Subject: Spraying drone for our machinery customer

We build field equipment for a large farm machinery maker, which sells it under its own name. It now wants an agricultural spraying drone from us, 10,000 a year. The price is reopened every year and only goes down, so parts and labour must come to 3,800 euros or less without batteries.

It carries 50 L (50 kg) of spray. With batteries and an empty tank it may weigh 46 kg. It must hover for 0.12 hours, about 7 minutes, with the tank full, and have lift of at least one and a half times its full weight for gusts. We need 20 L/min, and the pilot must be able to change the drop size in flight.

Ready to fly, it has to stand within a 3.2 m square. For the road, one person must get it down to 2.2 x 1.2 m without tools. The tank and spray gear must also come off without tools, so that the flying part can stay out of the chemical wash.

It must run on the packs that farmers already own: 48 V, 962 Wh, 6.7 kg, body 138 x 189 mm, 317 mm tall, dropped in from above. Each outlet is good for 200 A, or 350 A for ten seconds.

Expect pesticide, liquid fertiliser, dust and a hose every evening. Farmers change chemicals often, and nobody strips a pump to clean it.

We are a metal and plastics parts maker with our own assembly hall. Our largest blanking press is 110 tonnes, and we have nobody who can lay up fibre by hand.

---

**What has to be lifted**

The liquid is 50 kg. My estimate for the craft is 52.6 kg, above the 46 kg allowed, so I size the lift for 102.6 kg: 102.6 × 9.81 = 1,007 N. Gusts ask for 1.5 times that, 1,510 N.

**Four large rotors or six small ones**

Hover power falls as disc area grows, so the 3.2 m square should be filled with propeller. Six rotors in a ring come to about 1.07 m each, 5.4 m² in all. Four of 1,397 mm give 6.1 m² and still leave room round the edge. They also save two motors, two controllers and two arms, which the price aim wants. I take four. The price of that is safety: a quadcopter can't stay up on three. So the pilot must keep people out of the field, and the flight computer must keep the craft as far from roads, paths and yards, and from anyone the radar sees ahead, as a fall can carry it; that has to be worked out.

Each rotor holds 252 N in hover and reaches 440 N at 2,300 rpm. Hover takes 15 N m from a direct-drive motor rated at 18. At 440 N the torque scales to 15 × 440 / 250 = 26 N m, against a peak of 28. The 378 N asked needs 23 N m, which is within that peak; the 440 N is to be proved on a stand.

The blades are PA6-GF30, moulded in one piece. Carbon blades would be lighter but are mostly laid up by hand. Whether damp nylon stands the bending, pull and fatigue at 2,300 rpm has to be worked out. Forged 6061-T6 clamps hold the roots on 10 mm shoulder bolts, about which the blades fold.

**Two packs**

Hover draws 68 A per arm: 4 × 68 × 48 = 13.1 kW. One pack would last 962 / 13,060 h, or 4.4 minutes, and its outlet would be overloaded. Two packs in parallel give 136 A each. Then 0.12 h uses 1,570 of 1,924 Wh.

Two tinned copper busbars, 22 × 3 mm, bring the current to the middle of the frame. At the insulator's hole 49.5 mm² of copper is left, so 272 A is 5.5 A/mm².

**Where the arms fold**

The road size calls for folding arms. Hinged at the frame and laid along its sides they could fit too, at about 1.8 m long, but each hinge would then carry the arm's full moment, 440 × 0.885 = 389 N m. So each arm folds halfway, 414 mm out, where little more than half of that is left. The front arms turn 150° and the rear ones 130°. With the blades folded too, the craft measures about 1.9 × 1.05 m.

The fold must also carry lift. At the hinge the moment is 440 × 0.471 = 207 N m. If the two flanges bear at their rims, 80 mm apart, that is 2.6 kN trying to part them. A pin and a hand screw would do it, but slowly and with play. Instead a hinged half hoop with a V groove of 8° flanks wedges the flanges together, and a hand lever draws it in by 1.4 mm. A sprung catch in the lever's tail keeps it shut. The hoop's stress and fatigue life are still to be calculated. An eccentric pivot and a screw take up casting error, so the hinge halves need no matching.

The arms are bought carbon tubes, 50 × 46 mm. At the socket's mouth the stress is 440 × 717 / 3,480 = 91 MPa, which aluminium would also stand. But carbon saves about 0.7 kg over the four arms.

**A cast tub with a tension plate**

At the frame each arm brings 440 × 0.885 = 389 N m, which pulls the underside apart. The frame is a die-cast A380 tub, open below, with 2.2 mm walls and 5 mm where arms, latches and batteries pull. A 1.5 mm plate of 6061-T6 closes it and ties the arms through eight 5 mm dowels.

Over the 88 mm between plate and roof, an arm's pull is 4.4 kN, or 2.2 kN on each of its two dowels. That is 2,200 / (5 × 1.5) = 293 MPa of bearing pressure if the screws help with nothing. It is high, and I want it tested.

The plate has about 2.1 m of cut edge, so blanking it in one blow takes some 67 tonnes. At 2.5 mm it would take about 112, just past the press. The dowel holes are reamed through plate and frame together, so the two stay a numbered pair.

**The half that gets dirty**

Tank, pumps and legs form one module. Four of the dowels locate it in two rails, and two toggle latches hold it. At full lift, with 12 kg allowed for the module itself, each latch carries 62 × 9.81 × 1.75 / 2 = 532 N against its 1,000 N rating. One cable plug and two hose couplings complete the split. The spray discs stay on the rear arms with their hoses, so they still have to be washed in place.

The tank is rotomoulded HDPE with a 2.6 mm wall. That gives a hollow body with recesses for legs and pumps in one piece. Each leg is one bent 30 × 1.5 mm tube with an arch under the tank.

**Pumps that chemicals barely touch**

A diaphragm or impeller pump leaves valves or seals in the liquid. In a peristaltic pump the liquid meets only a tube and its fittings. At 21 mL a turn and 525 rpm, each pump should give 11 L/min.

Fixed nozzles tie drop size to flow. I use a 60 mm spinning disc under each rear motor instead, whose speed sets the drops, up to 16,000 rpm at small flows; at 11 L/min the motor's 0.11 N m allows only about 6,400. The stalk that carries it is clamped by a hand knob.

**Castings, mouldings and what they ask for**

At 10,000 a year dies and moulds pay. Arm sockets, hinges, motor seats and controller cases are die-cast A380, with 1° of draft on most walls; tube seats and bearing bores are cut afterwards. The same hinge halves, lever and hoop serve all four arms, turned round for the other hand. Brackets, pump housings and the battery holder are PA6-GF30; the frame's covers are ASA. Beams and rails are sawn from extruded 6063-T6. Motor sets, packs, radars, camera, fittings and fasteners are bought.

**Wires through a folding arm**

The speed controller sits beside its motor, which keeps the three phase leads short. Two 10 mm² silicone leads and a signal cable run inside each arm, with slack in waves for the fold. A rubber bush at the arm's end keeps the pull off their terminals. The rear arms also carry a 12 mm spray hose. A parted signal cable cuts the lift motor, and the hub board's one supply lead or its one cable to the flight computer cuts all four. Any of these would bring it down, so each needs a second one, and only losing both may stop a motor unbidden.

**Putting it together, and taking it apart**

Sockets, busbars and boards go into the frame first, then arms, hinges, motors and controllers. The belly plate closes the frame once the wiring is in. The tank module is built apart and latched on; atomisers, propellers and packs come last. In service, the covers lift off eight screws, and a union nut frees the tank's strainer with the hoses still on.

**Check against the brief**

- 50 L, 50 kg: met, at the tank's upper mark.
- 46 kg empty: missed. The estimate is 52.6 kg; castings and moulded blades are the first places to save. Both must be thinned as far as strength allows; will the customer accept what remains over 46?
- 0.12 h of hover: met by calculation at the heavier weight with new packs, with 81% of the energy used by the lift motors and 4% by the rest. Worn packs have to be measured at 136 A.
- Lift reserve of 1.5: met by calculation for gusts of up to ten seconds, 1,760 / 1,007 = 1.75. The motors then draw 4 × 160 = 640 A, so each pack's outlet carries 320 A of its 350, or about 250 A at 1.5 times.
- 20 L/min: 22 if the tubes refill fully at 525 rpm, which isn't shown. Flow and tube life must be measured; with a wider tube the pumps could turn slower.
- Drop size changed in flight: possible through disc speed; the range is to be tested.
- 3.2 m square: met, 2.84 × 2.89 m. Neighbouring blade tips pass only about 42 mm apart; arm flex and fold play must be set against that.
- 2.2 × 1.2 m on the road, one person, no tools: met, about 1.9 × 1.05 m.
- Tank and spray gear off without tools: missed in part. Tank, pumps and legs come off by hand; the spray discs and their hoses stay on the rear arms. The hoses must run outside the arms in open clips and the discs' cables need sealed plugs, so that the hand knobs free them.
- Farmers' packs: two fit by body, 138 × 189 mm between guides 189.8 mm apart. Their collar, plug and catch are assumed and must be matched to a real pack.
- Chemicals and hosing: gaskets on frame, controllers and pump box; to be tested. The vented lift motors also need sealed bearings and potted windings. The pumps flush without stripping.
- 3,800 euros: not costed. Four rotors, shared arm parts, moulded blades and bought standard units serve it.
- Press and labour: met, 67 of 110 tonnes and no lay-up.

**What must be settled before release**

The model that follows has none of these changes yet. Keeping clear of people, the doubled cables, the removable discs, the thinning and the customer's answer on the weight hold up its release. So do the costing, the sums for blades, hoop and tip gap, the motors' sealing, and the tests of thrust, dowels, drop sizes, flow, packs and seals.

design.py (build123d, millimetres) builds the pieces and their assembly, and ends with product, the parts list, where each made piece names the folder of its shop programs. Its other words: bodies: what moves as one, the first standing still; joins: how the copies of a body hold; joints: a tree, each at 0 in the pose drawn; stops: copies that meet at the end of a range; loops: pins that close a linkage; springs: their two ends; order: each copy with the way it comes from, and how far; show: about six seconds of the product at work; carries: the load of its use; yearly: how many are made in a year; spec: the ratings, loads, sizes and flows of such a product; drives: what moves each axis; tools: tool points with their payload; balances: it walks, flies, swims or balances; harnesses: wires and cables with their ends, holds and runs, cut to length; tolerances: datums, sizes and fits that matter, by piece. Part 1 of 5:

FILE: design.py
"""Agricultural spraying quadcopter: a folding flying platform latched on a 50 L tank module."""
import math
from collections import namedtuple
from functools import cache

from build123d import *


CUT = Mode.SUBTRACT
SIDES = (-1, 1)
UP, DOWN = (0, 0, 1), (0, 0, -1)
DRAFT, SHUT_OFF = 1, 3  # degrees on walls, and where the halves of a mould shut on each other
RIB_ROOT, EDGE_BREAK = 0.8, 0.3
PITCH = {3: 0.5, 4: 0.7, 5: 0.8, 6: 1, 8: 1.25, 10: 1, 14: 1.5, 16: 1.5, 25: 1.5, 36: 1.5, 115: 4}
CLEAR = {3: 3.4, 4: 4.5, 5: 5.5, 6: 6.6, 8: 9}


def sin(a): return math.sin(math.radians(a))
def cos(a): return math.cos(math.radians(a))
def tan(a): return math.tan(math.radians(a))
def polar(r, a): return r * cos(a), r * sin(a)
def both(points): return [(s * x, *rest) for x, *rest in points for s in SIDES]


# Frame: its own z = 0 is the open rim underneath
FRAME_Z, FRAME_H, FRAME_WALL, FACET_WALL, FRAME_CORNER = 498, 88, 2.2, 5, 6
FRAME_SIDE, SPINE_SIDE, NOSE_SIDE, NOSE_Y, TAIL_Y = 190, 112, 82, -325, 245
DECK_Z = 104
STRUT_Y, STRUT_H, SPRUE_PAD = 112, 20, (0, -57)
DECK = [(73, -319), (89, -130), (89, 178)]
BELLY_T, BELLY_SEAL_T, BELLY_GAP, GASKET_T, COVER_SEAT, COVER_WALL = 1.5, 1.5, 1, 2.5, 1.7, 2
BELLY_SCREWS = both([(77.5, -320), (92.7, -211), (107.5, 130), (107, 240), *((x, s * y) for x, y in ((185.5, 22), (168.4, 53.8), (114, 99.5)) for s in SIDES)])
DOWELS, DOWEL_D, DOWEL_L, DOWEL_GRIP = both([(x, s * y) for x, y in ((132.4, 84), (183.5, 37.7)) for s in SIDES]), 5, 16, 9  # they take the arms' pull into the belly plate; the first four also locate the tank module
FLANK_SCREWS = [(-154, 33), (-211, 26)]
LOOP_X = 104.3
LOOP_SCREWS = both([(LOOP_X, -130)])
COVER_SCREWS, HOOD_SCREWS = both([(52, -270), (66, -40)]), both([(66, 22), (66, 140)])
HANDLE_X, HANDLE_Y, HANDLE_H, HANDLE_W, HANDLE_FOOT = 122, 84, 91, 30, 70
COMPUTER_Y, COMPUTER_CASE, COMPUTER_BOARD, COMPUTER_BOARD_Y = -100, (84, 124, 28), (72, 76), -82
COMPUTER_SCREWS, COMPUTER_POSTS, COMPUTER_POST_H = both([(47, -40), (47, 30)]), both([(31, -33), (31, 33)]), 8
HUB_Y, HUB_Z, HUB_BOARD, HUB_POSTS = -215, 92, (120, 90), both([(55, -40), (55, 40)])
RADIO_Y, RADIO_SCREWS, DECK_PASSES = 100, both([(38, 0)]), (-144, 20)
RADAR_Z, RADAR_W, RADAR_H, RADAR_L, RADAR_SCREWS = 48, 166, 98, 108, both([(50, -22), (50, 22)])
CHIN_Y, CHIN_W, CHIN_L, CHIN_H, CHIN_SCREWS = -348, 134, 144, 39, both([(52, 38), (52, 58)])
CAMERA_AT, TERRAIN_AT, SENSOR_PITCH = (25, -46), (-39, -34), 17
COMPASS_AT, BELLY_PASS, BELLY_WAYS = (45, -4), (0, -300), [polar(5, a) for a in (-90, 150, 30)]

# Supply
PACK_X, PACK_Y, PACK_W, PACK_L, PACK_H, PACK_SEAT = 72, 349, 139, 189, 317, 586
HOLDER_H, HOLDER_WALL, HOLDER_SCREWS = 84, 3, both([(25, -26), (25, 28), (88, -26), (88, 28)])
OUTLET_Y, OUTLET_H, OUTLET_EARS, STUD_STEP, DATA_X = 212, 18, 29, 13, 15
LEAF_W, LEAF_L, LEAF_OUT = 60, 40, 3.5
BUS_X, BUS_W, BUS_T, BUS_Z = 20, 22, 3, (66, 42)
BUS_LUGS, BUS_POST, INSULATOR_H = (-176, -200, -224, -248), -145, 25

# Arm: x runs outward from the frame's facet, y toward the side of the fold pin
AZIMUTH, DIHEDRAL, ROOT, ARM_L, FOLD_X = 50, 1, (153, 72, 44), 885, 414
TUBE_D, TUBE_WALL, TUBE_BORE, TUBE_GRIP, CAST_BORE = 50, 2, 50.2, 56, 49.4
SOCKET_L, SOCKET_W, SOCKET_H, SOCKET_MOUTH, SOCKET_WALL = 150, 86, 84, 168, 2
SOCKET_BOLTS = both([(34.8, -33.8), (34.8, 33.8)])
SOCKET_END, SOCKET_RIBS, SOCKET_KEY_X = 3.5, {0: 7.4, 44: 3, 90: 8, 136: 3, 180: 7.4, 224: 3, 270: 2.6, 316: 3}, 126  # ribs by angle and thickness
ANTENNA_X, ANTENNA_EARS, REST_X = 98, 19, 127
COUPLING_X, GLAND_Z, COAX_Z = 50, 8, 31
KNUCKLE_L, KNUCKLE_R, FLANGE_R, COLLAR_L = 138, 35, 40, 59
PIN_Y, PIN_D, EYE_R, FORK_IN, FORK_OUT, TONGUE, FRONT_FOLD, REAR_FOLD = 44, 8, 8, 13.1, 20, 12, 150, 130
KNUCKLE_KEY_X, COLLAR_KEY_X, KEY_HOLE, KEY_TIP = -98, 20.5, 5.2, 23.2  # set screws reach through the tubes' walls and back up the glue
LATCH_R, LATCH_ANGLE, LATCH_SEAT, JAW_R, LEVER_SLANT = 47.6, 78, -10, 45.5, 3
JOURNAL_D, JOURNAL_L, THROW, POST_END, EAR_REACH, HOOK_REACH, WEDGE = 8, 20.2, 0.8, -27, 33, 39, 8
SAFETY_PIVOT, SAFETY_HALF, SAFETY_SWING, SLOT_FLOOR, SLOT_END, SPRING_Y, SPRING_D, SPRING_L = (-63.5, -31), 3.9, 18, -56.4, -25.5, -22, 4.5, 7.3
LOOP_PAD, STRAP_SCREWS = 38.5, (-80, -98)

# Arm tip: the origin is where the motor's axis meets the tube's
SEAT_X, HEAD_SIDE, HEAD_FLOOR, HEAD_TOP, HEAD_FRONT, HEAD_WALL = -240, 32, -28, 60, 56.5, 2.8
MOTOR_BOLT_X, MOTOR_BOLT_Z, DOG_X, HOSE_X, HEAD_BEVEL, SIDE_PORT = 26, 49, -205, -44, 8, (-116, 0)
CHEEK_GAP, CHEEK_L, FOOT_PLAY, FOOT_TOP = 59, 78, 0.1, 62  # the milled fit of the motor's foot
ESC_X, ESC_L, ESC_W, ESC_Z, ESC_BASE_T, ESC_H, ESC_ROOF = -158, 156, 62, 29, 2.5, 24.5, 2.5
ESC_SCREWS = [(x, s * 36) for x in (-52, 42) for s in SIDES]
ESC_BOARD, ESC_POSTS, ESC_BOARD_T = (150, 56), [(x, s * 23.5) for x in (-42, 70) for s in SIDES], 2
SEAL_T, SEAL_GAP, PAD_T, PAD_GAP = 2, 1.6, 1, 0.8  # flat rubber seals and the thermal pad, free and fitted
SUPPLY_POSTS, PHASE_POSTS, CONTROL_PLUG, DISC_PLUG = [(6, 7), (6, -7)], [(21, 0), (39, 0), (57, 0)], (-5, -1), (-6, 12.5)  # on the board, which hangs face down
TERMINAL_L, TERMINAL_FLATS, TERMINAL_HOLE, CONTROL_CABLE, DISC_CABLE = 35, 8, 5.2, 3.9, 5.2
BUSH_X, BUSH_D, BUSH_T, CABLE_WAY, HOSE_WAY = SEAT_X + TUBE_GRIP - 4, TUBE_BORE + 0.4, 4, 11, -9.5
HATCH_X, HATCH_L, HATCH_W = -128, 90, 36
LENS_X, LENS_Z, LENS_EARS = -61, ESC_H + 1.5, 24
BUMPER_W, BUMPER_H, BUMPER_Z, BUMPER_RIM, BUMPER_FLOOR, BUMPER_SCREWS = 77, 122, 9, -12, 14, both([(18.5, -15), (18.5, 33)])

# Lift motor
BELL_D, BELL_Z, BELL_TOP, YOKE_TOP, YOKE_BORE = 145, 76, 131, 127, 141
STATOR_D, STATOR_H, STATOR_Z, STATOR_BORE, SLOTS, POLES, AIR_GAP = 136, 27, 88, 84, 36, 42, 0.5
BASE_R, BASE_FLAT, BASE_FOOT, BASE_FLANGE, BASE_TOP = 69, 67.5, 40, 71, 116
LEAD_R, LEAD_PITCH, LEAD_END = 52, 8, 58
BEARING, BEARING_Z, SHAFT_HEAD = (17, 35, 10), (64, 101), 24
CLIP_Z, CLIP_SLOT, BOND_GAP = BEARING_Z[1] + BEARING[2], 1.6, 0.06

# Propeller
PROP_D, PROP_PITCH, PIVOT_R, PIVOT_D, BLADE_SWING = 1397, 457, 55, 10, 124
CAMBER, FLUTES, FLUTE_W, FLUTE_WEB, FLUTE_END = 0.05, [(-3.5, -14), (3.5, -7), (8, 0), (3.5, 7), (-3.5, 14)], 2.6, 3.4, 112
HUB_D, CLAMP_FACE, CLAMP_TOP, CLAMP_T, ROOT_T, ROOT_R = 54, 147, 167, 6, 17.3, 19
BOLT_SHOULDER, BOLT_THREAD, BOLT_SEAT, EAR_FOOT, WASHER_T = 30, 11, 4, 139, 1
HUB_SCREWS = [polar(19, a) for a in (45, 135, 225, 315)]
BLADE_Z = CLAMP_TOP - WASHER_T - ROOT_T / 2
# radius, leading edge, trailing edge, thickness, rise, share of the full pitch
BLADE_ROWS = [(85, 18, -18, 16, 0, 0), (112, 20.5, -28.5, 11.6, 1.5, 0.45), (150, 30, -57, 6.8, 4.5, 0.8), (200, 41, -71, 6, 7.5, 0.95), (270, 41, -69, 5.6, 11, 1),
              (360, 37, -59, 4.9, 16, 1), (460, 31, -48, 4.2, 21.5, 1), (560, 24, -38, 3.5, 27, 1), (640, 16, -31, 2.9, 31.5, 1), (680, 6, -28, 2.4, 34, 1),
              (PROP_D / 2 - 0.5, -8, -26, 2, 35, 1)]

# Atomiser: the origin is on the knob's axis
KNOB_AT, STALK_LEAN, STALK_PAD, STALK_END, BRACKET_EARS = (-5, 0, -72), 9, 27, -203, 16
STALK_TOP, STALK_R, SPRAY_FLOOR, FEED_Z, SKIRT_Z, DISC_Z, DISC_D = 22, 23, -222, -233, -247, -256, 60

# Tank module
TANK_WALL, TANK_R, TANK_TOP, TANK_REAR, NICHE_Y = 2.6, 16, 416, 240, 125
NECK_AT, NECK_TILT, NECK_D, SPOUT_AT, SPOUT_D = (302, 0, 447), 21, 106, (0, 112, 96), 44
BEAM_Y, BEAM_L, BEAM_W, BEAM_TOP, LEG_Z, BEAM_FOOT, TANK_SCREW_X = 215, 320, 35, 19.8, 442, 187, (-100, 0, 100)
RAIL_X, RAIL_W, RAIL_PORT, POST_W, POST_B = 144, 32, 11, 30, 50
LEG_D, LEG_WALL, LEG_BEND, LEG_SLOT, SADDLE_REACH, SADDLE_Y = 30, 1.5, 54, 30.3, 25, -55
LEG_PATH = [(110, -BEAM_Y, LEG_Z), (205, -BEAM_Y, LEG_Z), (247, -395, 15), (247, -195, 15), (228, -115, 188),
            (228, 85, 188), (247, 140, 15), (247, 370, 15), (205, BEAM_Y, LEG_Z), (110, BEAM_Y, LEG_Z)]
BELLY_Z = FRAME_Z - BELLY_GAP - BELLY_T
LOOP_D, LOOP_BEND = 12, 22
LOOP_HALF = [(LOOP_X, -115, BELLY_Z - LOOP_D / 2), (LOOP_X, -232, BELLY_Z - LOOP_D / 2), (57, -284, 384)]
LOOP_PATH = [(-x, y, z) for x, y, z in LOOP_HALF] + LOOP_HALF[::-1]
TOGGLE_Z, TOGGLE_SCREWS, CATCH_SCREWS, BAIL_AT, BAIL_D = 15.5, [(-13, 0), (-44, 0)], [(11, -9), (11, 9)], (31.25, 0, 7.4), 3.5  # of a 90 mm toggle latch

# Pumps
PUMP_X, PUMP_Z, PLATE_T, PLATE_SCREWS, INSERT_HEAD = 98, 245, 3, both([(110, 85), (110, 118)]), 1.5
TRACK_R, PUMP_H, PUMP_FLOOR, PORT_Y, PUMP_TUBE, ROLLER_ORBIT, ROLLER_D, ROLLER_L = 44, 42, 3.5, -50, (19, 12.7), 27.7, 22, 24
PUMP_SCREWS, PUMP_LID_SCREWS = [polar(17.5, a) for a in (45, 135, 225, 315)], both([(35, 35), (49.5, -35)])
TUBE_ORBIT, TUBE_Z, ROTOR_Z, ROTOR_T = TRACK_R - PUMP_TUBE[0] / 2, 23, 7, 3.5
BOX_SIZE, BOX_SCREWS, PUMP_BOARD, PUMP_POSTS = (80, 96, 44), both([(24, -53), (24, 53)]), (68, 84), both([(29, -37), (29, 37)])
BOX_PASSES, BOX_CABLES, LEVEL_Y, LEVEL_EARS, FILL_MARKS = both([(17, 20), (17, -20)]), (5.7, 3.5, 4.8, 4.8), 15, 45, {285: 14, 319: 14, 351: 24}  # marks by height and length: 30, 40 and 50 L
HOSE_D = 12

# Electrics: currents in A, and the nets of each plug from pin 1 on
VOLTS, LIFT_AMPS, PEAK_AMPS, PHASE_AMPS, DISC_AMPS, PUMP_AMPS, PAYLOAD_AMPS = 48, 68, 160, 100, 4.2, 1.6, 3.3
AMPS_12V = {"radar": 1, "camera": 0.67, "terrain": 0.25, "radio": 0.42, "compass": 0.04, "computer": 0.3}
ARM_PINS, PAYLOAD_PINS, PACK_PINS = "ENABLE GND CANH CANL", "+48V_LOAD GND CANH CANL", "CANH CANL"
PINS_12V = {name: f"+12V_{name.upper()} GND {signals}" for name, signals in {
    "radar": "CANH CANL", "terrain": "CANH CANL", "compass": "CANH CANL", "camera": "VIDEO_P VIDEO_N", "radio": "VIDEO_P VIDEO_N UPLINK DOWNLINK", "computer": "CANH CANL UPLINK DOWNLINK ENABLE"}.items()}
DISC_PINS, LEVEL_PINS = "+48V_DISC GND DISC_PWM DISC_TACHO", "+5V GND LEVEL"
BOARD_CORNER, BOARD_HOLE = 3, 3.2


def pump_pins(n): return f"+48V_PUMP{n} GND PUMP{n}_PWM PUMP{n}_TACHO"


# ---------------------------------------------------------------- features

def XY(z=0): return Plane.XY.offset(z)
def YZ(x=0): return Plane.YZ.offset(x)
def XZ(y=0): return Plane.XZ.offset(-y)
def point(place, x=0, y=0, z=0): return tuple((place * Pos(x, y, z)).position)
def way(place, *v): return tuple(Vector(point(place, *v)) - place.position)
def mirrored(half): return [*half, *((-x, *rest) for x, *rest in half[::-1])]


def outline(points, r=0):
    """A face through corners (x, y) or (x, y, radius)."""
    spots, path = [Vector(p[0], p[1]) for p in points], []
    for k, p in enumerate(spots):
        radius = points[k][2] if len(points[k]) > 2 else r
        a, b = (spots[k - 1] - p).normalized(), (spots[(k + 1) % len(spots)] - p).normalized()
        half = a.get_angle(b) / 2
        path.append([p + a * radius / tan(half), p + (a + b).normalized() * (radius / sin(half) - radius), p + b * radius / tan(half)] if radius else [p])
    edges = [Edge.make_three_point_arc(*c) for c in path if len(c) == 3]
    edges += [Edge.make_line(a[-1], b[0]) for a, b in zip(path, path[1:] + path[:1]) if (a[-1] - b[0]).length > 1e-6]
    face = Face(Wire(edges))
    return face if face.normal_at().Z > 0 else -face


def corners(w, h, r=0, at=(0, 0)):
    return [(at[0] + a * w / 2, at[1] + b * h / 2, r) for a, b in ((-1, -1), (1, -1), (1, 1), (-1, 1))]


def oblong(w, h, r=0, at=(0, 0)):
    return outline(corners(w, h, r, at))


def hexagon_corners(across):
    return [polar(across / 2 / cos(30), a) for a in range(0, 360, 60)]


def hexagon(across):
    return outline(hexagon_corners(across))


def inset(points, walls):
    """The corners of an anticlockwise outline, each side moved in by its wall."""
    walls, moved = walls if isinstance(walls, list) else [walls] * len(points), []
    for k, (x, y, *_) in enumerate(points):
        a, b = (Vector(x, y) - Vector(*points[k - 1][:2])).normalized(), (Vector(*points[(k + 1) % len(points)][:2]) - Vector(x, y)).normalized()
        step = (b * walls[k - 1] - a * walls[k]) / a.cross(b).Z
        moved.append((x + step.X, y + step.Y))
    return moved


def prism(face, plane, height, draft=0, edge=0):
    """The face drawn out from a plane, narrowing by its draft; edge rounds the far end."""
    with BuildPart() as body:
        extrude(face if height > 0 else face.mirror(Plane.XZ), abs(height), dir=UP, taper=draft)
        if edge:
            fillet(body.faces().sort_by(Axis.Z)[-1].edges(), edge)
    return Location(plane) * Rot(0 if height > 0 else 180, 0, 0) * body.part.solid()


def spindle(profile, plane=Plane.XY):
    """A profile (radius, height) turned about the plane's normal."""
    return Location(plane) * Solid.revolve(Plane.XZ * outline(profile), 360, Axis.Z)


def peg(plane, at, d, height, draft=0):
    return spindle([(0, 0), (d / 2, 0), (d / 2 - abs(height) * tan(draft), height), (0, height)], Location(plane) * Pos(*at))


def pillow(points, r):
    """The smallest body round balls of radius r at the points."""
    with BuildPart() as body:
        ConvexPolyhedron(points)
        offset(amount=r)
    return body.part.solid()


def prisms(faces, *sizes, **more): return [prism(face, *sizes, **more) for face in (faces if isinstance(faces, list) else [faces])]
def pad(*sizes, **more): add(prisms(*sizes, **more))
def pocket(*sizes, **more): add(prisms(*sizes, **more), mode=CUT)
def turned(profile, plane=Plane.XY, mode=Mode.ADD): add(spindle(profile, plane), mode=mode)
def bosses(plane, spots, d, height, draft=0): add([peg(plane, at, d, height, draft) for at in spots])
def holes(plane, spots, d, height, draft=0): add([peg(plane, at, d, height, draft) for at in spots], mode=CUT)
def gripping(sized): return [(at, round(d - 0.2, 1)) for at, d in sized]
def punch(sized, thickness): add([peg(XY(), at, d, thickness) for at, d in sized], mode=CUT)


def inside_corners(solid):
    """The edges at which two faces make a sharp inside corner."""
    normals = {edge: [] for edge in solid.edges()}
    for face in solid.faces():
        for edge in face.edges():
            normals[edge].append(face.normal_at(edge @ 0.5))
    return [edge for edge, n in normals.items() if n[0].get_angle(n[-1]) > 20 and solid.is_inside(edge @ 0.5 + (n[0] - n[-1]) * 0.05)]


def rooted(body, solids, r):
    """Adds ribs, walls or bosses, and rounds their roots."""
    whole = body.part.solid().fuse(*solids).solid()
    add(whole.fillet(r, inside_corners(whole)), mode=Mode.REPLACE)


CENTRE = [(0, 0)]
Bore = namedtuple("Bore", "place d depth tap tap_depth ream", defaults=(0, 0, 0))  # it goes in along -z of its place


def tapped(place, m, depth):
    return Bore(place, round(m - PITCH[m], 2), depth + 2 * PITCH[m], m, depth)


def drilled(b):
    mouth = [(b.tap / 2, 0.5), (b.tap / 2, -b.tap_depth), (b.d / 2, -b.tap_depth)] if b.tap else [(b.d / 2, 0.5)]
    return spindle([(0, 0.5), *mouth, (b.d / 2, -b.depth), (0, -b.depth - 0.3 * b.d)], b.place)


def drill(bores):
    add([drilled(b) for b in bores], mode=CUT)


def bent_tube(path, radius, d, wall=0):
    """Without a wall it is a rod."""
    with BuildPart() as tube:
        with BuildLine() as line:
            FilletPolyline(*path, radius=radius)
        with BuildSketch(Plane(origin=path[0], z_dir=Vector(path[1]) - Vector(path[0]))):
            Circle(d / 2)
            if wall:
                Circle(d / 2 - wall, mode=CUT)
        sweep(path=line.line)
    return tube.part


def make_ring(bore, d, length):
    with BuildPart() as ring:
        turned([(bore / 2, 0), (d / 2, 0), (d / 2, length), (bore / 2, length)])
    return ring.part


# ---------------------------------------------------------------- places

def wall_at(x, y, heading, z):
    """A place on the frame's drafted wall above the rim point x, y: z points out, y up."""
    return Pos(x, y) * Rot(0, 0, heading + 90) * Rot(90 - DRAFT, 0, 0) * Pos(0, z / cos(DRAFT))


FLIP = Rot(180, 0, 0)
FRAME = Pos(0, 0, FRAME_Z)
CORNERS = [(-1, -1), (1, -1), (-1, 1), (1, 1)]
ARM_NAMES = ["front left", "front right", "rear left", "rear right"]
HEADINGS = [sy * (AZIMUTH if sx > 0 else 180 - AZIMUTH) for sx, sy in CORNERS]
HANDS = [-sx * sy for sx, sy in CORNERS]  # the side of the fold pin, and the sense of the rotor
ROOTS = [Pos(sx * ROOT[0], sy * ROOT[1], ROOT[2]) * Rot(0, 0, a) * Rot(0, -DIHEDRAL, 0) for (sx, sy), a in zip(CORNERS, HEADINGS)]
FACETS = [root * YZ().location for root in ROOTS]
ARMS = [FRAME * root for root in ROOTS]
FOLDS = [arm * Pos(FOLD_X, 0) * Rot(90 - 90 * hand, 0, 0) for arm, hand in zip(ARMS, HANDS)]
LATCHES = [arm * Pos(FOLD_X, 0) * Rot(0, 0, 90 - 90 * hand) for arm, hand in zip(ARMS, HANDS)]
TIPS = [arm * Pos(ARM_L, 0) for arm in ARMS]
PARKED = (-5, -15, 25, -25)  # where the blades point
ROTORS = [tip * Rot(0, 0, blade - a) for tip, a, blade in zip(TIPS, HEADINGS, PARKED)]
BLADES = [[rotor * Rot(0, 0, a) * Pos(PIVOT_R, 0, BLADE_Z) for a in (0, 180)] for rotor in ROTORS]
NOSE_WALL, TAIL_WALL = wall_at(0, NOSE_Y, -90, RADAR_Z), wall_at(0, TAIL_Y, 90, FRAME_H / 2)
SIDE_WALLS = [wall_at(s * FRAME_SIDE, 0, 90 - 90 * s, TOGGLE_Z) * Rot(0, 0, -90) for s in SIDES]
PAYLOAD_WALL = wall_at(SPINE_SIDE, 160, 0, 36)
RESTS = [Pos(0, s * SOCKET_W / 2) * Rot(0, 0, -s * DRAFT) * Pos(REST_X, 0) * Rot(0, 0, 90 + 90 * s) * Rot(90, 0, 0) for s in SIDES]
ANTENNA = Pos(0, 0, SOCKET_H / 2) * Rot(0, DRAFT, 0) * Pos(ANTENNA_X, 0)
COUPLING = Pos(0, 0, -SOCKET_H / 2) * Rot(0, -DRAFT, 0) * Pos(COUPLING_X, 0)
STRAP = Pos(0, LOOP_PAD) * Rot(0, 0, DRAFT) * Rot(-90, 0, 0)
BUMPER = Pos(HEAD_FRONT, 0) * Rot(0, DRAFT, 0) * YZ().location
CHEEKS = [Rot(0, 0, a) * Pos(0, -HEAD_SIDE, HEAD_TOP) * Rot(90 + DRAFT, 0, 0) * Pos(s * MOTOR_BOLT_X, MOTOR_BOLT_Z - HEAD_TOP) for a in (0, 180) for s in SIDES]
ESCS = [tip * Pos(ESC_X, 0, ESC_Z + ESC_BASE_T + SEAL_GAP) for tip in TIPS]
BRACKETS = [tip * Pos(KNOB_AT) * Rot(0, 0, 90 - 90 * hand) for tip, hand in zip(TIPS[2:], HANDS[2:])]
STALKS = [tip * Pos(KNOB_AT) * Rot(0, -STALK_LEAN, 0) for tip in TIPS[2:]]
BUSBARS = [Pos(0, OUTLET_Y - STUD_STEP, BUS_Z[0] - BUS_T), Pos(0, OUTLET_Y + STUD_STEP, BUS_Z[1]) * Rot(0, 180, 0)]
BUS_POSTS = [(*point(bar, BUS_X, BUS_POST)[:2], z + INSULATOR_H) for bar, z in zip(BUSBARS, BUS_Z)]
CHIN = Pos(0, CHIN_Y, BELLY_Z)
NECKS = [Rot(0, 0, a) * Pos(NECK_AT) * Rot(0, NECK_TILT, 0) for a in (180, 0)]
REARWARD = Rot(0, 0, 180) * Rot(90, 0, 0)
SPOUT = Pos(SPOUT_AT) * REARWARD
PLATE = Pos(0, TANK_REAR + INSERT_HEAD, PUMP_Z) * REARWARD
LEVEL = Pos(0, 0, TANK_TOP) * Rot(-DRAFT, 0, 0) * Pos(0, LEVEL_Y, INSERT_HEAD) * Rot(0, 0, 90)
SADDLES = [Pos(0, 0, LEG_PATH[4][2] + LEG_D / 2) * Rot(-DRAFT, 0, 0) * Pos(s * (LEG_PATH[4][0] + SADDLE_REACH), SADDLE_Y) * Rot(0, 0, 90 - 90 * s) * FLIP for s in SIDES]
PUMPS = [PLATE * Pos(-s * PUMP_X, 0, PLATE_T) for s in SIDES]
TANK_FEET = [Pos(x, 0, TANK_TOP) * Rot(-DRAFT, 0, 0) * Pos(0, BEAM_FOOT) for x in TANK_SCREW_X]
TANK_INSERTS = [*(Rot(0, 0, a) * foot for a in (180, 0) for foot in TANK_FEET), *(PLATE * Pos(x, y, -INSERT_HEAD) for x, y in PLATE_SCREWS),
                *(LEVEL * Pos(0, s * LEVEL_EARS, -INSERT_HEAD) for s in SIDES), *SADDLES]


# ---------------------------------------------------------------- centre frame

def frame_plan():
    """The rim: a nose, four facets for the arm sockets, two latch sides and a tail."""
    out = ROOT[2] * tan(DRAFT)
    facet = lambda x: ROOT[1] + out / sin(AZIMUTH) - (x - ROOT[0]) / tan(AZIMUTH)
    return mirrored([(NOSE_SIDE, NOSE_Y), (SPINE_SIDE, -facet(SPINE_SIDE)), (FRAME_SIDE, -facet(FRAME_SIDE)),
                     (FRAME_SIDE, facet(FRAME_SIDE)), (SPINE_SIDE, facet(SPINE_SIDE)), (SPINE_SIDE, TAIL_Y)])


def flank_at(side, y, z):
    (x0, y0), (x1, y1) = frame_plan()[:2]
    slope = (x1 - x0) / (y1 - y0)
    return wall_at(side * (x0 + slope * (y - y0)), y, 90 - side * (90 + math.degrees(math.atan(slope))), z)


FLANKS = [flank_at(s, y, z) for y, z in FLANK_SCREWS for s in SIDES]  # accessory mounts, each shut by its screw
HANDLE_SCREWS = both([(HANDLE_X, s * HANDLE_FOOT) for s in SIDES])
OUTLET_SCREWS = [(s * PACK_X + e * OUTLET_EARS, OUTLET_Y) for s in SIDES for e in SIDES]
DECK_SCREWS = COVER_SCREWS + HOOD_SCREWS + [(x, y + COMPUTER_Y) for x, y in COMPUTER_SCREWS] + [(x, y + RADIO_Y) for x, y in RADIO_SCREWS]
FRAME_HOLES = [
    *(tapped(Pos(x, y, -BELLY_GAP) * FLIP, 4, 10) for x, y in BELLY_SCREWS + LOOP_SCREWS),
    *(Bore(Pos(x, y) * FLIP, DOWEL_D - 0.02, DOWEL_GRIP + 2, ream=True) for x, y in DOWELS),
    *(tapped(flank, 5, 7.3) for flank in FLANKS),
    *(Bore(Pos(s * PACK_X + DATA_X, OUTLET_Y, FRAME_H), 7, 4) for s in SIDES),
    *(tapped(Pos(x, y, DECK_Z + COVER_SEAT * ((x, y) in COVER_SCREWS + HOOD_SCREWS)), 4, 12) for x, y in DECK_SCREWS),
    *(tapped(Pos(x, y, FRAME_H), 6, 12) for x, y in HANDLE_SCREWS),
    *(tapped(Pos(x, y, FRAME_H), 4, 10) for x, y in OUTLET_SCREWS),
    *(tapped(Pos(x, y + COMPUTER_BOARD_Y, DECK_Z), 3, 10) for x, y in COMPUTER_POSTS),
    *(tapped(Pos(x, y + HUB_Y, HUB_Z) * FLIP, 3, 7.5) for x, y in HUB_POSTS),
    *(tapped(Pos(p) * FLIP, 4, 8.5) for p in BUS_POSTS),
    *(Bore(Pos(0, y, DECK_Z), 12, 4) for y in DECK_PASSES),
    *(Bore(Pos(s * PACK_X, OUTLET_Y + e * STUD_STEP, FRAME_H), 17, 4) for s in SIDES for e in SIDES),
    *(Bore(facet * Pos(p), 5.3, 6) for facet in FACETS for p in SOCKET_BOLTS),
    *(tapped(facet * Pos(0, GLAND_Z), 25, 8) for facet in FACETS),
    *(Bore(facet * Pos(0, COAX_Z), 6, 6) for facet in FACETS[:2]),
    *(Bore(NOSE_WALL * Pos(p), CLEAR[4], 4) for p in RADAR_SCREWS), Bore(NOSE_WALL, 14, 4),
    *(tapped(TAIL_WALL * Pos(p), 5, 7) for p in HOLDER_SCREWS),
    *(Bore(side * Pos(p), CLEAR[4], 6) for side in SIDE_WALLS for p in TOGGLE_SCREWS),
    Bore(PAYLOAD_WALL, 16.25, 4)]


def frame_room():
    with BuildPart() as room:
        walls = [FRAME_WALL, FACET_WALL, FACET_WALL, FACET_WALL, FRAME_WALL]
        pad(outline(inset(frame_plan(), walls + [FACET_WALL] + walls + [FRAME_WALL]), 4), XY(), FRAME_H - FRAME_WALL, DRAFT, edge=1.5)
        pad(outline(inset(mirrored(DECK), FRAME_WALL), 10), XY(FRAME_H - FRAME_WALL), DECK_Z - FRAME_H, 3, edge=1)
    return room.part


def screw_rib(x, y):
    """A rib from a screw to the nearest wall: a side, a facet or a corner."""
    if abs(y) > 235:
        return oblong(17.4, 17.4, 4.6, (x + math.copysign(4, x), y + math.copysign(4, y)))
    heading = HEADINGS[(x > 0) + 2 * (y > 0)] if 40 < abs(y) < 110 else 180 * (x < 0)
    return Pos(x, y) * Rot(0, 0, heading) * oblong(17.4, 9.4, 4.6, (4, 0))


def make_frame(machined=True):
    """A die-cast tub with a raised deck for the covers; the belly plate shuts it and is the tie between the arms."""
    roof, deck = FRAME_H - FRAME_WALL, DECK_Z - FRAME_WALL
    with BuildPart() as frame:
        pad(outline(frame_plan(), FRAME_CORNER), XY(), FRAME_H, DRAFT, edge=1.5)
        pad(outline(mirrored(DECK), 12), XY(FRAME_H), DECK_Z - FRAME_H, 3)
        skin = frame.part
        add(frame_room(), mode=CUT)
        pad([screw_rib(x, y) for x, y in BELLY_SCREWS + LOOP_SCREWS + DOWELS], XY(roof + 1), -roof - 1, 0.6)
        pad([screw_rib(*point(flank, 0, 0, -8.5)[:2]) for flank in FLANKS], XY(roof + 1), 18 - roof, 0.8)
        pad([oblong(2 * SPINE_SIDE + 8, 4.2, 0, (0, s * STRUT_Y)) for s in SIDES], XY(deck), -STRUT_H, 1.5)  # struts carry the arms' thrust across the raised deck
        add(skin, mode=Mode.INTERSECT)
        bosses(XY(deck), DECK_SCREWS + [(x, y + COMPUTER_BOARD_Y) for x, y in COMPUTER_POSTS], 9, -6, 4)
        bosses(XY(DECK_Z), COVER_SCREWS + HOOD_SCREWS, 10, COVER_SEAT, 5)  # the covers stop on these and squeeze the foam by a third
        bosses(XY(), BELLY_SCREWS + LOOP_SCREWS, 6.8, -BELLY_GAP, 5)  # and the belly plate on these
        bosses(XY(DECK_Z), [SPRUE_PAD], 24, COVER_SEAT, 5)
        bosses(XY(roof), HANDLE_SCREWS, 12, -7, 4)
        bosses(XY(roof), OUTLET_SCREWS, 9, -6, 4)
        bosses(XY(deck), [(x, y + HUB_Y) for x, y in HUB_POSTS], 7.5, HUB_Z - deck, 3)
        for x, y, z in BUS_POSTS:
            bosses(XY(z), [(x, y)], 8, deck - z, -0.6)
        if machined:
            drill(FRAME_HOLES)
    return frame.part


BELLY_HOLES = [*((p, 4.3) for p in BELLY_SCREWS + LOOP_SCREWS), *(((x, y + CHIN_Y), 4) for x, y in CHIN_SCREWS),
               (BELLY_PASS, 20), ((0, 150), 12.2)]
BELLY_DOWEL_HOLES = [Bore(Pos(p) * FLIP, DOWEL_D + 0.03, BELLY_T + 2, ream=True) for p in DOWELS]  # drilled and reamed through plate and frame, screwed together
BELLY_EDGE = [(x, y, FRAME_CORNER) for x, y in inset(frame_plan(), [-1, -4, 0, -4, -1, 0] * 2)]
BELLY_WINDOW, BELLY_SEAL_HOLES = [(x, y, 4) for x, y in inset(frame_plan(), 12)], [*((p, 6.8) for p in BELLY_SCREWS + LOOP_SCREWS), *((p, DOWEL_D) for p in DOWELS)]


def make_belly_plate():
    with BuildPart() as plate:
        pad(outline(BELLY_EDGE), XY(), BELLY_T)
        punch(BELLY_HOLES, BELLY_T)
        drill(BELLY_DOWEL_HOLES)
    return plate.part


def make_belly_seal():
    with BuildPart() as seal:
        pad(outline(BELLY_EDGE), XY(), BELLY_SEAL_T)
        pocket(outline(BELLY_WINDOW), XY(), BELLY_SEAL_T)
        punch(BELLY_SEAL_HOLES, BELLY_SEAL_T)
    return seal.part


GASKET_EDGE = [(x, y, 11) for x, y in inset(mirrored(DECK), 1)]
GASKET_WINDOWS = [[(x, y, 5) for x, y in mirrored(half)] for half in ([(42, -305), (42, -255), (68, -245), (78, -130), (78, -55), (56, -52), (56, -22)],
                                                                     [(56, 4), (56, 34), (78, 37), (78, 125), (56, 128), (56, 164)])]
GASKET_HOLES = [(at, 10.4) for at in COVER_SCREWS + HOOD_SCREWS]


def make_cover_gasket():
    with BuildPart() as gasket:
        pad(outline(GASKET_EDGE), XY(), GASKET_T)
        for window in GASKET_WINDOWS:
            pocket(outline(window), XY(), GASKET_T)
        punch(GASKET_HOLES, GASKET_T)
    return gasket.part


COVER_R = 9
RED_COVER = both([(62, -308, -6), (78, -130, -6), (78, -19, -6), (61, -306, 3), (76, -130, 15), (76, -20, 15), (42, -225, 26), (38, -110, 45), (37, -21, 46)])
REAR_HOOD = both([(78, 0, -6), (78, 167, -6), (76, 1, 15), (76, 164, 10), (37, 2, 46), (40, 110, 44), (44, 158, 28)])


def make_cover(shape, screws):
    """A faceted shell with a well for each screw."""
    with BuildPart() as cover:
        add(pillow(shape, COVER_R))
        skin = cover.part
        add(pillow(shape, COVER_R - COVER_WALL), mode=CUT)
        split(bisect_by=Plane.XY)
        rooted(cover, [(peg(XY(), at, 13, 70, -1.5) & skin).solid() for at in screws], COVER_WALL / 2)
        for at in screws:
            turned([(0, 0), (4.6, 0, COVER_WALL / 2), (4.6 + 70 * tan(1.5), 70), (0, 70)], Pos(*at, COVER_WALL), CUT)
        holes(XY(), screws, CLEAR[4], COVER_WALL)
    return cover.part


def make_red_cover(): return make_cover(RED_COVER, COVER_SCREWS)
def make_rear_hood(): return make_cover(REAR_HOOD, HOOD_SCREWS)


HANDLE_ARCH = [(56, 0), (HANDLE_Y, 0), (HANDLE_Y + 4, 68), (66, HANDLE_H), (-66, HANDLE_H), (-HANDLE_Y - 4, 68), (-HANDLE_Y, 0), (-56, 0), (-60, 58), (-48, 70), (48, 70), (60, 58)]
HANDLE_WALL = 3
HANDLE_HOLES = [Bore(Pos(s * HANDLE_FOOT, y, HANDLE_W / 2) * Rot(-90, 0, 0), d, depth) for s in SIDES for y, d, depth in ((HANDLE_H, 13, 16), (4, CLEAR[6], 6))]


def make_handle(machined=True):
    """An arch of channel section, open to the outside; it lies on its open side here."""
    with BuildPart() as handle:
        pad(outline(HANDLE_ARCH, 5.5), XY(), HANDLE_W, 0.6, edge=3)
        pocket(outline(inset(HANDLE_ARCH, HANDLE_WALL), 3), XY(), HANDLE_W - HANDLE_WALL, 0.6, edge=HANDLE_WALL / 2)
        rooted(handle, prisms([oblong(2.2, 18, 0, (x, 80.5)) for x in (-36, 0, 36)], XY(HANDLE_W - HANDLE_WALL), -24, 0.6), RIB_ROOT)
        if machined:
            drill(HANDLE_HOLES)
    return handle.part


def make_chin():
    """A tray under the radar that carries the camera and the terrain radar."""
    floor = 2.2 - CHIN_H
    with BuildPart() as chin:
        pad(oblong(CHIN_W, CHIN_L, 10), XY(), -CHIN_H, 2, edge=3)
        pocket(oblong(CHIN_W - 4.4, CHIN_L - 4.4, 7.8), XY(), floor, 2, edge=1)
        bosses(XY(), CHIN_SCREWS, 7, floor, -0.6)
        holes(XY(), CHIN_SCREWS, 2.9, -14, 0.5)
        holes(XY(-CHIN_H), CHIN_SCREWS, 4, CHIN_H - 16, 0.6)
        for x, y in (CAMERA_AT, TERRAIN_AT):
            holes(XY(floor), [(x, y)], 12, -3)
            holes(XY(floor), [(x + s * SENSOR_PITCH, y) for s in SIDES], CLEAR[3], -3)
    return chin.part


LOOP_HOLES = [Bore(Pos(x, y, BELLY_Z - LOOP_D) * FLIP, CLEAR[4], LOOP_D + 1) for x, y in LOOP_SCREWS]


def make_nose_loop():
    with BuildPart() as loop:
        add(bent_tube(LOOP_PATH, LOOP_BEND, LOOP_D))
        drill(LOOP_HOLES)
    return loop.part


def make_computer_case():
    """A finned die-cast cap that shuts the flight computer in against the deck."""
    w, l, h = COMPUTER_CASE
    with BuildPart() as case:
        pad(oblong(w, l, 6), XY(), h, 2, edge=3)
        for at in COMPUTER_SCREWS:
            pad(oblong(14, 12, 4, at), XY(), 3, 3)
        pocket(oblong(w - 3.2, l - 3.2, 4.4), XY(), h - 1.6, 2, edge=1.4)
        pad([oblong(2, 80, 0.9, (x, 12)) for x in range(-30, 31, 10)], XY(h), 3, 5)
        holes(XY(3), COMPUTER_SCREWS, 4.9, -3, 3)
    return case.part


HOLDER_Y = TAIL_Y - FRAME_H * tan(DRAFT)
HOLDER_PAD, LEDGE_W = 4, 94


def holder_holes():
    return [Bore(TAIL_WALL * Pos(x, y, 0) * FLIP, CLEAR[5], 7) for x, y in HOLDER_SCREWS]


def make_battery_holder(machined=True):
    """Two guide sleeves side by side, bolted to the tail; the packs' collars rest on its rim."""
    length, foot = 2 * (PACK_Y - HOLDER_Y), FRAME_H - HOLDER_H
    with BuildPart() as holder:
        pad(oblong(2 * PACK_X + PACK_W + 11, length, 12, (0, PACK_Y)), XY(FRAME_H), -HOLDER_H, DRAFT)
        pocket(oblong(2 * PACK_X + PACK_W + 11 - 2 * HOLDER_WALL, length - HOLDER_PAD - HOLDER_WALL, 9, (0, PACK_Y + (HOLDER_PAD - HOLDER_WALL) / 2)), XY(FRAME_H), -HOLDER_H, DRAFT)
        rooted(holder, prisms(oblong(4, length - 4, 0, (0, PACK_Y)), XY(foot), HOLDER_H, 0.6), HOLDER_WALL / 2)
        guides = [oblong(3, 8.8, 0, (x, PACK_Y + s * (PACK_L / 2 + 4.8))) for x in (-115, -50, 50, 115) for s in SIDES]
        rooted(holder, prisms(guides, XY(foot), 50, 0.6), RIB_ROOT)
        lip, wall = PACK_Y + PACK_L / 2 + 0.8, lambda z: PACK_Y + length / 2 - HOLDER_WALL - (HOLDER_H - z) * tan(DRAFT)
        ledge = outline([(lip, 0), (wall(0) + 1, 0), (wall(5) + 1, 5), (wall(5), 5), (wall(3), 3, HOLDER_WALL / 2), (lip + 3 * tan(DRAFT), 3)])
        for s in SIDES:  # each pack's catch springs 2.7 mm under its ledge
            pad(Pos(0, foot) * ledge, YZ(s * PACK_X - LEDGE_W / 2), LEDGE_W)
        if machined:
            drill(holder_holes())
    return holder.part


BUSBAR_EDGE = [(x, y, 3) for x, y in ((-PACK_X - 11, BUS_W / 2), (-PACK_X - 11, -BUS_W / 2), (BUS_X - BUS_W / 2, -BUS_W / 2), (BUS_X - BUS_W / 2, BUS_LUGS[-1] - 30),
                                      (BUS_X + BUS_W / 2, BUS_LUGS[-1] - 30), (BUS_X + BUS_W / 2, -BUS_W / 2), (PACK_X + 11, -BUS_W / 2), (PACK_X + 11, BUS_W / 2))]
BUS_TAPS = (*BUS_LUGS, BUS_LUGS[-1] - 20)
BUSBAR_HOLES = [((-PACK_X, 0), CLEAR[6]), ((PACK_X, 0), CLEAR[6]), ((BUS_X, BUS_POST), CLEAR[5]), *(((BUS_X, y), 6.4) for y in BUS_TAPS)]  # the last take M5 clinch nuts


def make_busbar():
    with BuildPart() as bar:
        pad(outline(BUSBAR_EDGE), XY(), BUS_T)
        punch(BUSBAR_HOLES, BUS_T)
    return bar.part


def make_board(size, posts, thickness=1.6):
    with BuildPart() as board:
        pad(oblong(*size, BOARD_CORNER), XY(), thickness)
        holes(XY(), posts, BOARD_HOLE, thickness)
    return board.part


def make_hub_board(): return make_board(HUB_BOARD, HUB_POSTS)
def make_computer_board(): return make_board(COMPUTER_BOARD, COMPUTER_POSTS)
def make_pump_board(): return make_board(PUMP_BOARD, PUMP_POSTS)


def make_controller_board():
    with BuildPart() as board:
        add(make_board(ESC_BOARD, ESC_POSTS, ESC_BOARD_T))
        holes(XY(), SUPPLY_POSTS + PHASE_POSTS, TERMINAL_HOLE, ESC_BOARD_T)
    return board.part


# ---------------------------------------------------------------- arms

def tube_seat(mouth):
    """The bored seat of a 50 mm carbon tube, with a 0.1 glue gap and a lead-in."""
    r = TUBE_BORE / 2
    turned([(0, 0), (r + 0.5, 0), (r, -0.5), (r, -TUBE_GRIP), (0, -TUBE_GRIP)], mouth, CUT)


def cored_seat(mouth, through):
    """The same as cast, with the shoulder that the tube stops on."""
    r = CAST_BORE / 2
    turned([(0, 0), (r, 0), (r - TUBE_GRIP * tan(0.8), -TUBE_GRIP), (22.5, -TUBE_GRIP), (22.5 - through * tan(2), -TUBE_GRIP - through), (0, -TUBE_GRIP - through)], mouth, CUT)


def octagon(w, h, c):
    return mirrored([(w / 2 - c, -h / 2), (w / 2, c - h / 2), (w / 2, h / 2 - c), (w / 2 - c, h / 2)])


SOCKET_KEY = Pos(SOCKET_KEY_X, 0, SOCKET_H / 2 - (SOCKET_KEY_X - 4.75) * tan(DRAFT))
SOCKET_HOLES = [*(tapped(YZ().location * Pos(p) * FLIP, 5, 17) for p in SOCKET_BOLTS), tapped(SOCKET_KEY, 5, 18), *(tapped(ANTENNA * Pos(0, s * ANTENNA_EARS), 4, 6.5) for s in SIDES),
                *(tapped(rest, 4, 7) for rest in RESTS), Bore(ANTENNA, 8, 3), Bore(COUPLING * FLIP, 16.25, 3), Bore(COUPLING * Pos(6 - COUPLING_X, 0) * FLIP, 3, 3)]  # the last drains the arm


def socket_room():
    """The core: it leaves a column for each bolt, and ribs that tie the whole length of the sleeve to the box."""
    end, sleeve = SOCKET_L - SOCKET_END, SOCKET_MOUTH - TUBE_GRIP - 3
    with BuildPart() as ribs:
        pad([Rot(0, 0, a) * oblong(30, thick, 0, (40, 0)) for a, thick in SOCKET_RIBS.items()], YZ(end), sleeve - 12 - end, 0.6)
        turned([(0, sleeve - 12), (50, sleeve - 12), (27, sleeve + 1), (0, sleeve + 1)], YZ(), CUT)
    with BuildPart() as room:
        pad(outline(inset(octagon(SOCKET_W, SOCKET_H, 10), SOCKET_WALL), 7), YZ(), end, DRAFT, edge=2)
        pocket([oblong(8, 8, 2, (s * ANTENNA_EARS, SOCKET_H / 2 - 3.1)) for s in SIDES], YZ(end), -end, 0.6)
        pocket([Pos(y, z) * Rot(0, 0, math.degrees(math.atan2(z, y))) * outline([(-5.8, -3.4, 2.5), (9, -11.9), (9, 11.9), (-5.8, 3.4, 2.5)]) for y, z in SOCKET_BOLTS], YZ(end), -end, 0.6)
        turned([(0, sleeve), (27.3, sleeve), (28.1, end, 2), (32, end), (32, SOCKET_L), (0, SOCKET_L)], YZ(), CUT)
        add(ribs.part, mode=CUT)
    return room.part


def make_arm_socket(machined=True):
    """A box-section stub with a round collar; the tube's sleeve reaches back inside it."""
    with BuildPart() as socket:
        pad(outline(octagon(SOCKET_W, SOCKET_H, 10), 9), YZ(), SOCKET_L, DRAFT, edge=3)
        pad([oblong(SOCKET_W + 1.2, 6, 0, (0, s * 23)) for s in SIDES], YZ(), 110, DRAFT)
        turned([(0, SOCKET_L - 1), (36, SOCKET_L - 1), (36, SOCKET_L), (33.5, SOCKET_L, 2.5), (30.5, SOCKET_L + 11, 12), (29.3, SOCKET_MOUTH, 1.5), (0, SOCKET_MOUTH)], YZ())
        add(socket_room(), mode=CUT)
        cored_seat(YZ(SOCKET_MOUTH), 4)
        if machined:
            tube_seat(YZ(SOCKET_MOUTH))
            drill(SOCKET_HOLES)
    return socket.part


def make_socket_pad():
    """The ribbed rest on the side of each rear socket; its screw is at the origin."""
    with BuildPart() as rest:
        pad(oblong(28, 65, 3, (0, -12.5)), XY(), 3, DRAFT)
        rooted(rest, prisms([oblong(2.6, 61, 1, (x, -12.5)) for x in (-12, -6, 6, 12)], XY(3), 6, 2), 0.6)
        holes(XY(), CENTRE, CLEAR[4], 3)
    return rest.part


INNER_TUBE_X, OUTER_TUBE_X = SOCKET_MOUTH - TUBE_GRIP, FOLD_X + COLLAR_L - TUBE_GRIP


def make_tube(start, end, keys):
    with BuildPart() as tube:
        add(make_ring(TUBE_D - 2 * TUBE_WALL, TUBE_D, end - start))
        holes(XZ(TUBE_D), [(0, x - start) for x in keys], KEY_HOLE, 2 * TUBE_D)
    return tube.part


def make_inner_tube(): return make_tube(INNER_TUBE_X, FOLD_X - KNUCKLE_L + TUBE_GRIP, (SOCKET_KEY_X, FOLD_X + KNUCKLE_KEY_X))
def make_outer_tube(): return make_tube(OUTER_TUBE_X, ARM_L + BUSH_X, (FOLD_X + COLLAR_KEY_X, ARM_L + DOG_X))


BUSH_HOLES = [((0, CABLE_WAY), 13.5), ((0, HOSE_WAY), HOSE_D)]


def make_cable_bush():
    """A rubber disc between the tube's end and the seat's shoulder: it grips cable and hose, and keeps the fold's pull off their ends."""
    with BuildPart() as bush:
        bosses(XY(), CENTRE, BUSH_D, BUSH_T)
        punch(BUSH_HOLES, BUSH_T)
    return bush.part


def lug(profile, half):
    """A hinge lug: the profile across z, drafted both ways from the fold plane."""
    with BuildPart() as block:
        pad(profile, XY(-half), 2 * half)
        add(prism(outline([(-60, half - 60 * tan(1.5)), (-60, 60 * tan(1.5) - half), (0, -half), (60, 60 * tan(1.5) - half), (60, half - 60 * tan(1.5)), (0, half)]), XZ(), -60), mode=Mode.INTERSECT)
    return block.part


def eye_outline(tail):
    """The round eye about the fold pin, running out through the points of its tail."""
    with BuildSketch() as eye:
        with BuildLine():
            ThreePointArc((0, PIN_Y - EYE_R), (-math.copysign(EYE_R, tail[0][0]), PIN_Y), (0, PIN_Y + EYE_R))
            Polyline((0, PIN_Y + EYE_R), *tail, (0, 20), (0, PIN_Y - EYE_R))
        make_face()
    return eye.face()


def flank(r):
    """A flange's thickness at that radius."""
    return 6.2 - (r - KNUCKLE_R + 2) * tan(WEDGE)


def hinge_flange(s):
    """The flange that the jaw's groove wedges on; it is cut flat beside the pin."""
    turned([(0, 0), (FLANGE_R, 0), (FLANGE_R - 0.2, s * flank(FLANGE_R - 0.2)), (KNUCKLE_R - 2, s * 6.2), (0, s * 6.2)], YZ())
    pocket(outline([(0, KNUCKLE_R + 0.5), (s * 8, KNUCKLE_R + 0.2), (s * 8, 50), (0, 50)]), XY(-30), 60)


LATCH_PIVOTS = [polar(LATCH_R, s * LATCH_ANGLE) for s in (1, -1)]
FORK_ROOT, FORK_FLOOR = 34.7, -18  # the floor's edge stops the tongue when the arm is folded
KNUCKLE_MOUTH = YZ(-KNUCKLE_L).location * FLIP
PIN_TOP = Pos(0, PIN_Y, FORK_OUT)
STUD_HOLES = [point(Rot(0, 0, s * LATCH_ANGLE), LATCH_R, -s * THROW)[:2] for s in (1, -1)]
KNUCKLE_HOLES = [Bore(PIN_TOP, PIN_D + 0.03, 2 * FORK_OUT + 2, ream=True), *(tapped(STRAP * Pos(x, 0), 4, 7.5) for x in STRAP_SCREWS), tapped(Pos(KNUCKLE_KEY_X, 0, 33.4), 5, 11)]


def knuckle_room():
    sleeve = TUBE_GRIP + 3 - KNUCKLE_L
    room = spindle([(0, 0), (KNUCKLE_R - 2.2, 0), (KNUCKLE_R - 3.8, -92, 1.4), (27.8, -92, 1.4), (27.3, sleeve), (0, sleeve)], YZ())
    return room.cut(*(prism(Rot(0, 0, s * a) * oblong(12, 1.9, 0.9, (30.9, 0)), YZ(0.5), -94, -0.6) for a in (97, 119, 141) for s in SIDES))  # ribs carry the jaw's pull


def fork_slot():
    return prism(oblong(30, 2 * FORK_IN - 0.2, 3.5, (KNUCKLE_R + 15.3, 0)), YZ(EYE_R + 1), FORK_FLOOR - EYE_R - 1, SHUT_OFF)

def make_inner_hinge(machined=True):
    """The fixed half of the fold: tube sleeve, hollow bulb, flange, fork, and posts for jaw and lever."""
    with BuildPart() as half:
        hinge_flange(-1)
        turned([(0, 0), (KNUCKLE_R, 0), (KNUCKLE_R - 1.5, -96, 12), (28.6, -108, 6), (28, -KNUCKLE_L, 1), (0, -KNUCKLE_L)], YZ())
        add(lug(eye_outline([(-6, PIN_Y + EYE_R - 0.06), (FORK_FLOOR, 45.6), (-58, 20)]), FORK_OUT) - prism(oblong(50, 33, 2, (35, 0)), YZ(-60), 57 + FORK_FLOOR, 1.5))
        pad(oblong(14, 10, 2.5, (LOOP_PAD - 7, 0)), YZ(), -105, DRAFT)
        for s in SIDES:
            pad(Rot(0, 0, s * LATCH_ANGLE) * oblong(20, 8, 2, (LATCH_R - 9, -s * THROW)), YZ(), POST_END, 0.6)
        bosses(YZ(), STUD_HOLES, 12.6, POST_END, 0.6)
        holes(YZ(POST_END), STUD_HOLES, 5.2, -POST_END, 0.6)
        add([knuckle_room(), fork_slot()], mode=CUT)
        cored_seat(KNUCKLE_MOUTH, 4)
        if machined:
            tube_seat(KNUCKLE_MOUTH)
            pocket(oblong(30, 2 * FORK_IN, 3, (FORK_ROOT + 15, 0)), YZ(FORK_FLOOR), 30)
            for s in SIDES:
                pocket(Rot(0, 0, s * LATCH_ANGLE) * oblong(16, 20, 0, (FLANGE_R + 8.1, 0)), YZ(LATCH_SEAT), 12)
            holes(YZ(POST_END), STUD_HOLES, 6, -POST_END)
            drill(KNUCKLE_HOLES)
    return half.part


COLLAR_HOLES = [tapped(Pos(COLLAR_KEY_X, 0, 30.7), 5, 8), Bore(Pos(0, PIN_Y, TONGUE), 10, 2 * TONGUE + 2, ream=True)]  # H7 seats of two flanged bushes
TONGUE_TAIL = [(19, PIN_Y + EYE_R - 0.5), (44, 20)]


def eye_core():
    return peg(XY(TONGUE), (0, PIN_Y), 9.5, -2 * TONGUE, DRAFT)


def make_outer_hinge(machined=True):
    """The folding half: a stepped collar with its flange and tongue."""
    with BuildPart() as half:
        hinge_flange(1)
        turned([(0, 0), (32.9, 0), (32.6, 15, 0.8), (30.7, 16, 0.8), (30.5, 25, 1), (28.8, 26, 1), (28.5, 36, 1), (27.6, 37, 1), (27.2, COLLAR_L), (0, COLLAR_L)], YZ())
        add(lug(eye_outline(TONGUE_TAIL), TONGUE))
        for s in SIDES:
            pocket(oblong(19, 8, 2, (38.5, s * 5.1)), YZ(44), -36, 1.5)
        pocket(oblong(7, 20, 2, (30, 0)), YZ(), 4, 5)
        add(eye_core(), mode=CUT)
        cored_seat(YZ(COLLAR_L), 4)
        if machined:
            tube_seat(YZ(COLLAR_L))
            drill(COLLAR_HOLES)
    return half.part


JAW_HALF, JAW_EYE, JAW_FACING, LEVER_HALF = 9.8, 13.4, 12, 9.5
LEVER_PLAN = Pos(LATCH_PIVOTS[0]) * Rot(0, 0, LEVER_SLANT)
LEVER = YZ().location * LEVER_PLAN
ADJUSTER = LEVER * Pos(-EAR_REACH, 0) * Rot(0, -90, 0)
JAW_HOLES = [Bore(YZ(JAW_HALF).location * Pos(LATCH_PIVOTS[1]), JOURNAL_D + 0.03, 2 * JAW_HALF + 2, ream=True), tapped(ADJUSTER, 4, 9)]


def jaw_groove():
    return spindle([(0, -6.2), (KNUCKLE_R - 2, -6.2), *((FLANGE_R + 0.8, s * flank(FLANGE_R + 0.8)) for s in SIDES), (KNUCKLE_R - 2, 6.2), (0, 6.2)], YZ())


def make_hoop_jaw(machined=True):
    """A half hoop whose V groove wedges the two flanges together; the lever hooks over the head of the adjusting screw in its ear.
    Its eccentric pivot beds the other end: 0.8 mm either way takes up 0.22 mm of casting error across the flanges."""
    with BuildPart() as jaw:
        with BuildSketch(Plane.XY.rotated((118, 0, 0))):
            Polygon((-JAW_HALF, 36.9), (0, 36.5), (JAW_HALF, 36.9), (JAW_HALF, JAW_R - 0.4), (0, JAW_R), (-JAW_HALF, JAW_R - 0.4), align=None)
        revolve(axis=Axis.X, revolution_arc=146)
        for s in SIDES:
            pad(outline([polar(40.9, 246), polar(JAW_R - 0.6, 240), polar(52.5, 277), polar(42, 279), polar(41.2, 263)]), YZ(), s * JAW_HALF, 2)
            bosses(YZ(), [LATCH_PIVOTS[1]], JAW_EYE, s * JAW_HALF, 2)
            pad(LEVER_PLAN * outline([(-55, -33), (-61, -42.2), (-61, -42.9), (-55, -40.8)]), YZ(), s * (SAFETY_HALF - 0.9), 2)  # the safety catch's tooth
            pad(LEVER_PLAN * outline([(-EAR_REACH, -9.6, 0), (7 - EAR_REACH, -6.6, 1), (7 - EAR_REACH, 4.2, 1.5), (-EAR_REACH, 4.2, 0.8)]), YZ(), s * JAW_HALF, 2)
        add([jaw_groove(), *(peg(YZ(), LATCH_PIVOTS[1], JOURNAL_D - 1.4, s * JAW_HALF, -2) for s in SIDES)], mode=CUT)
        if machined:
            drill(JAW_HOLES)
    return jaw.part


LEVER_CORES = [(-29, 8.1, 2.6), (-35.5, 8, 2.6), (-43, -0.2, 3.4), (-44.8, -5.4, 3.6), (-49.5, -11, 3)]
LEVER_HOLES = [Bore(Pos(*at, LEVER_HALF), d, 2 * LEVER_HALF + 2, ream=True) for at, d in (((0, 0), JOURNAL_D + 0.03), (SAFETY_PIVOT, 2.98))]


def safety_slot():
    """The room in the lever's tail; a peg on its floor holds the spring."""
    wide = 2 * SAFETY_HALF + 0.4
    with BuildPart() as slot:
        pad(oblong(44, wide, 0, (-30, 0)), YZ(SLOT_FLOOR + 3), -45, -0.6)
        pocket(oblong(30, 20, 0, (SLOT_END + 15, 0)), YZ(SLOT_FLOOR), 4)
        holes(YZ(SLOT_FLOOR), [(SPRING_Y, 0)], 3.2, -1.5, 5)
    return slot.part


def make_latch_lever(machined=True):
    """The red lever, pivot at the origin. Its ramp draws the jaw in by 1.4 mm; then its hook, an arc about the pivot, covers the whole screw head, and the safety catch in its tail drops in."""
    hook = [(*polar(math.hypot(HOOK_REACH, 3.15), a), 0) for a in range(186, 171, -2)]
    shape = [(6.8, -6.6, 5), (6.8, 6.6, 6), (-16, 11.5, 25), (-43.5, 10.8, 7), (-49, -6, 20), (-66.8, -27, 8), (-67.8, -36, 3), (-70.5, -39.5, 1.5), (-65.3, -43, 1.5), (-57.3, -37, 5), (-53.2, -20, 30),
             (-43.5, -9, 2), (-40, -7, 1), *hook, (-24, 5.2, 4), (-14, 1.5, 12), (-5.5, -6.6, 4)]
    with BuildPart() as lever:
        for s in SIDES:
            pad(outline(shape), XY(), s * LEVER_HALF, DRAFT)
            pocket(outline([(-7.5, 0), (-4.5, 6), (-16, 8.8), (-22, 8.8), (-22, 7), (-15, 4.4)], 0.8), XY(s * LEVER_HALF), -s * 7.8, DRAFT)
            add([peg(XY(s * LEVER_HALF), (x, y), d, -s * 7.8, DRAFT) for x, y, d in LEVER_CORES], mode=CUT)
            pad(outline([(-65, -35.6), (-69.6, -39.4), (-65.3, -42.4), (-61, -39.2)], 1.4), XY(), s * 17, DRAFT)  # finger wings
            holes(XY(), CENTRE, JOURNAL_D - 1.4, s * LEVER_HALF, -2)
        add(safety_slot(), mode=CUT)
        if machined:
            drill(LEVER_HOLES)
    return lever.part
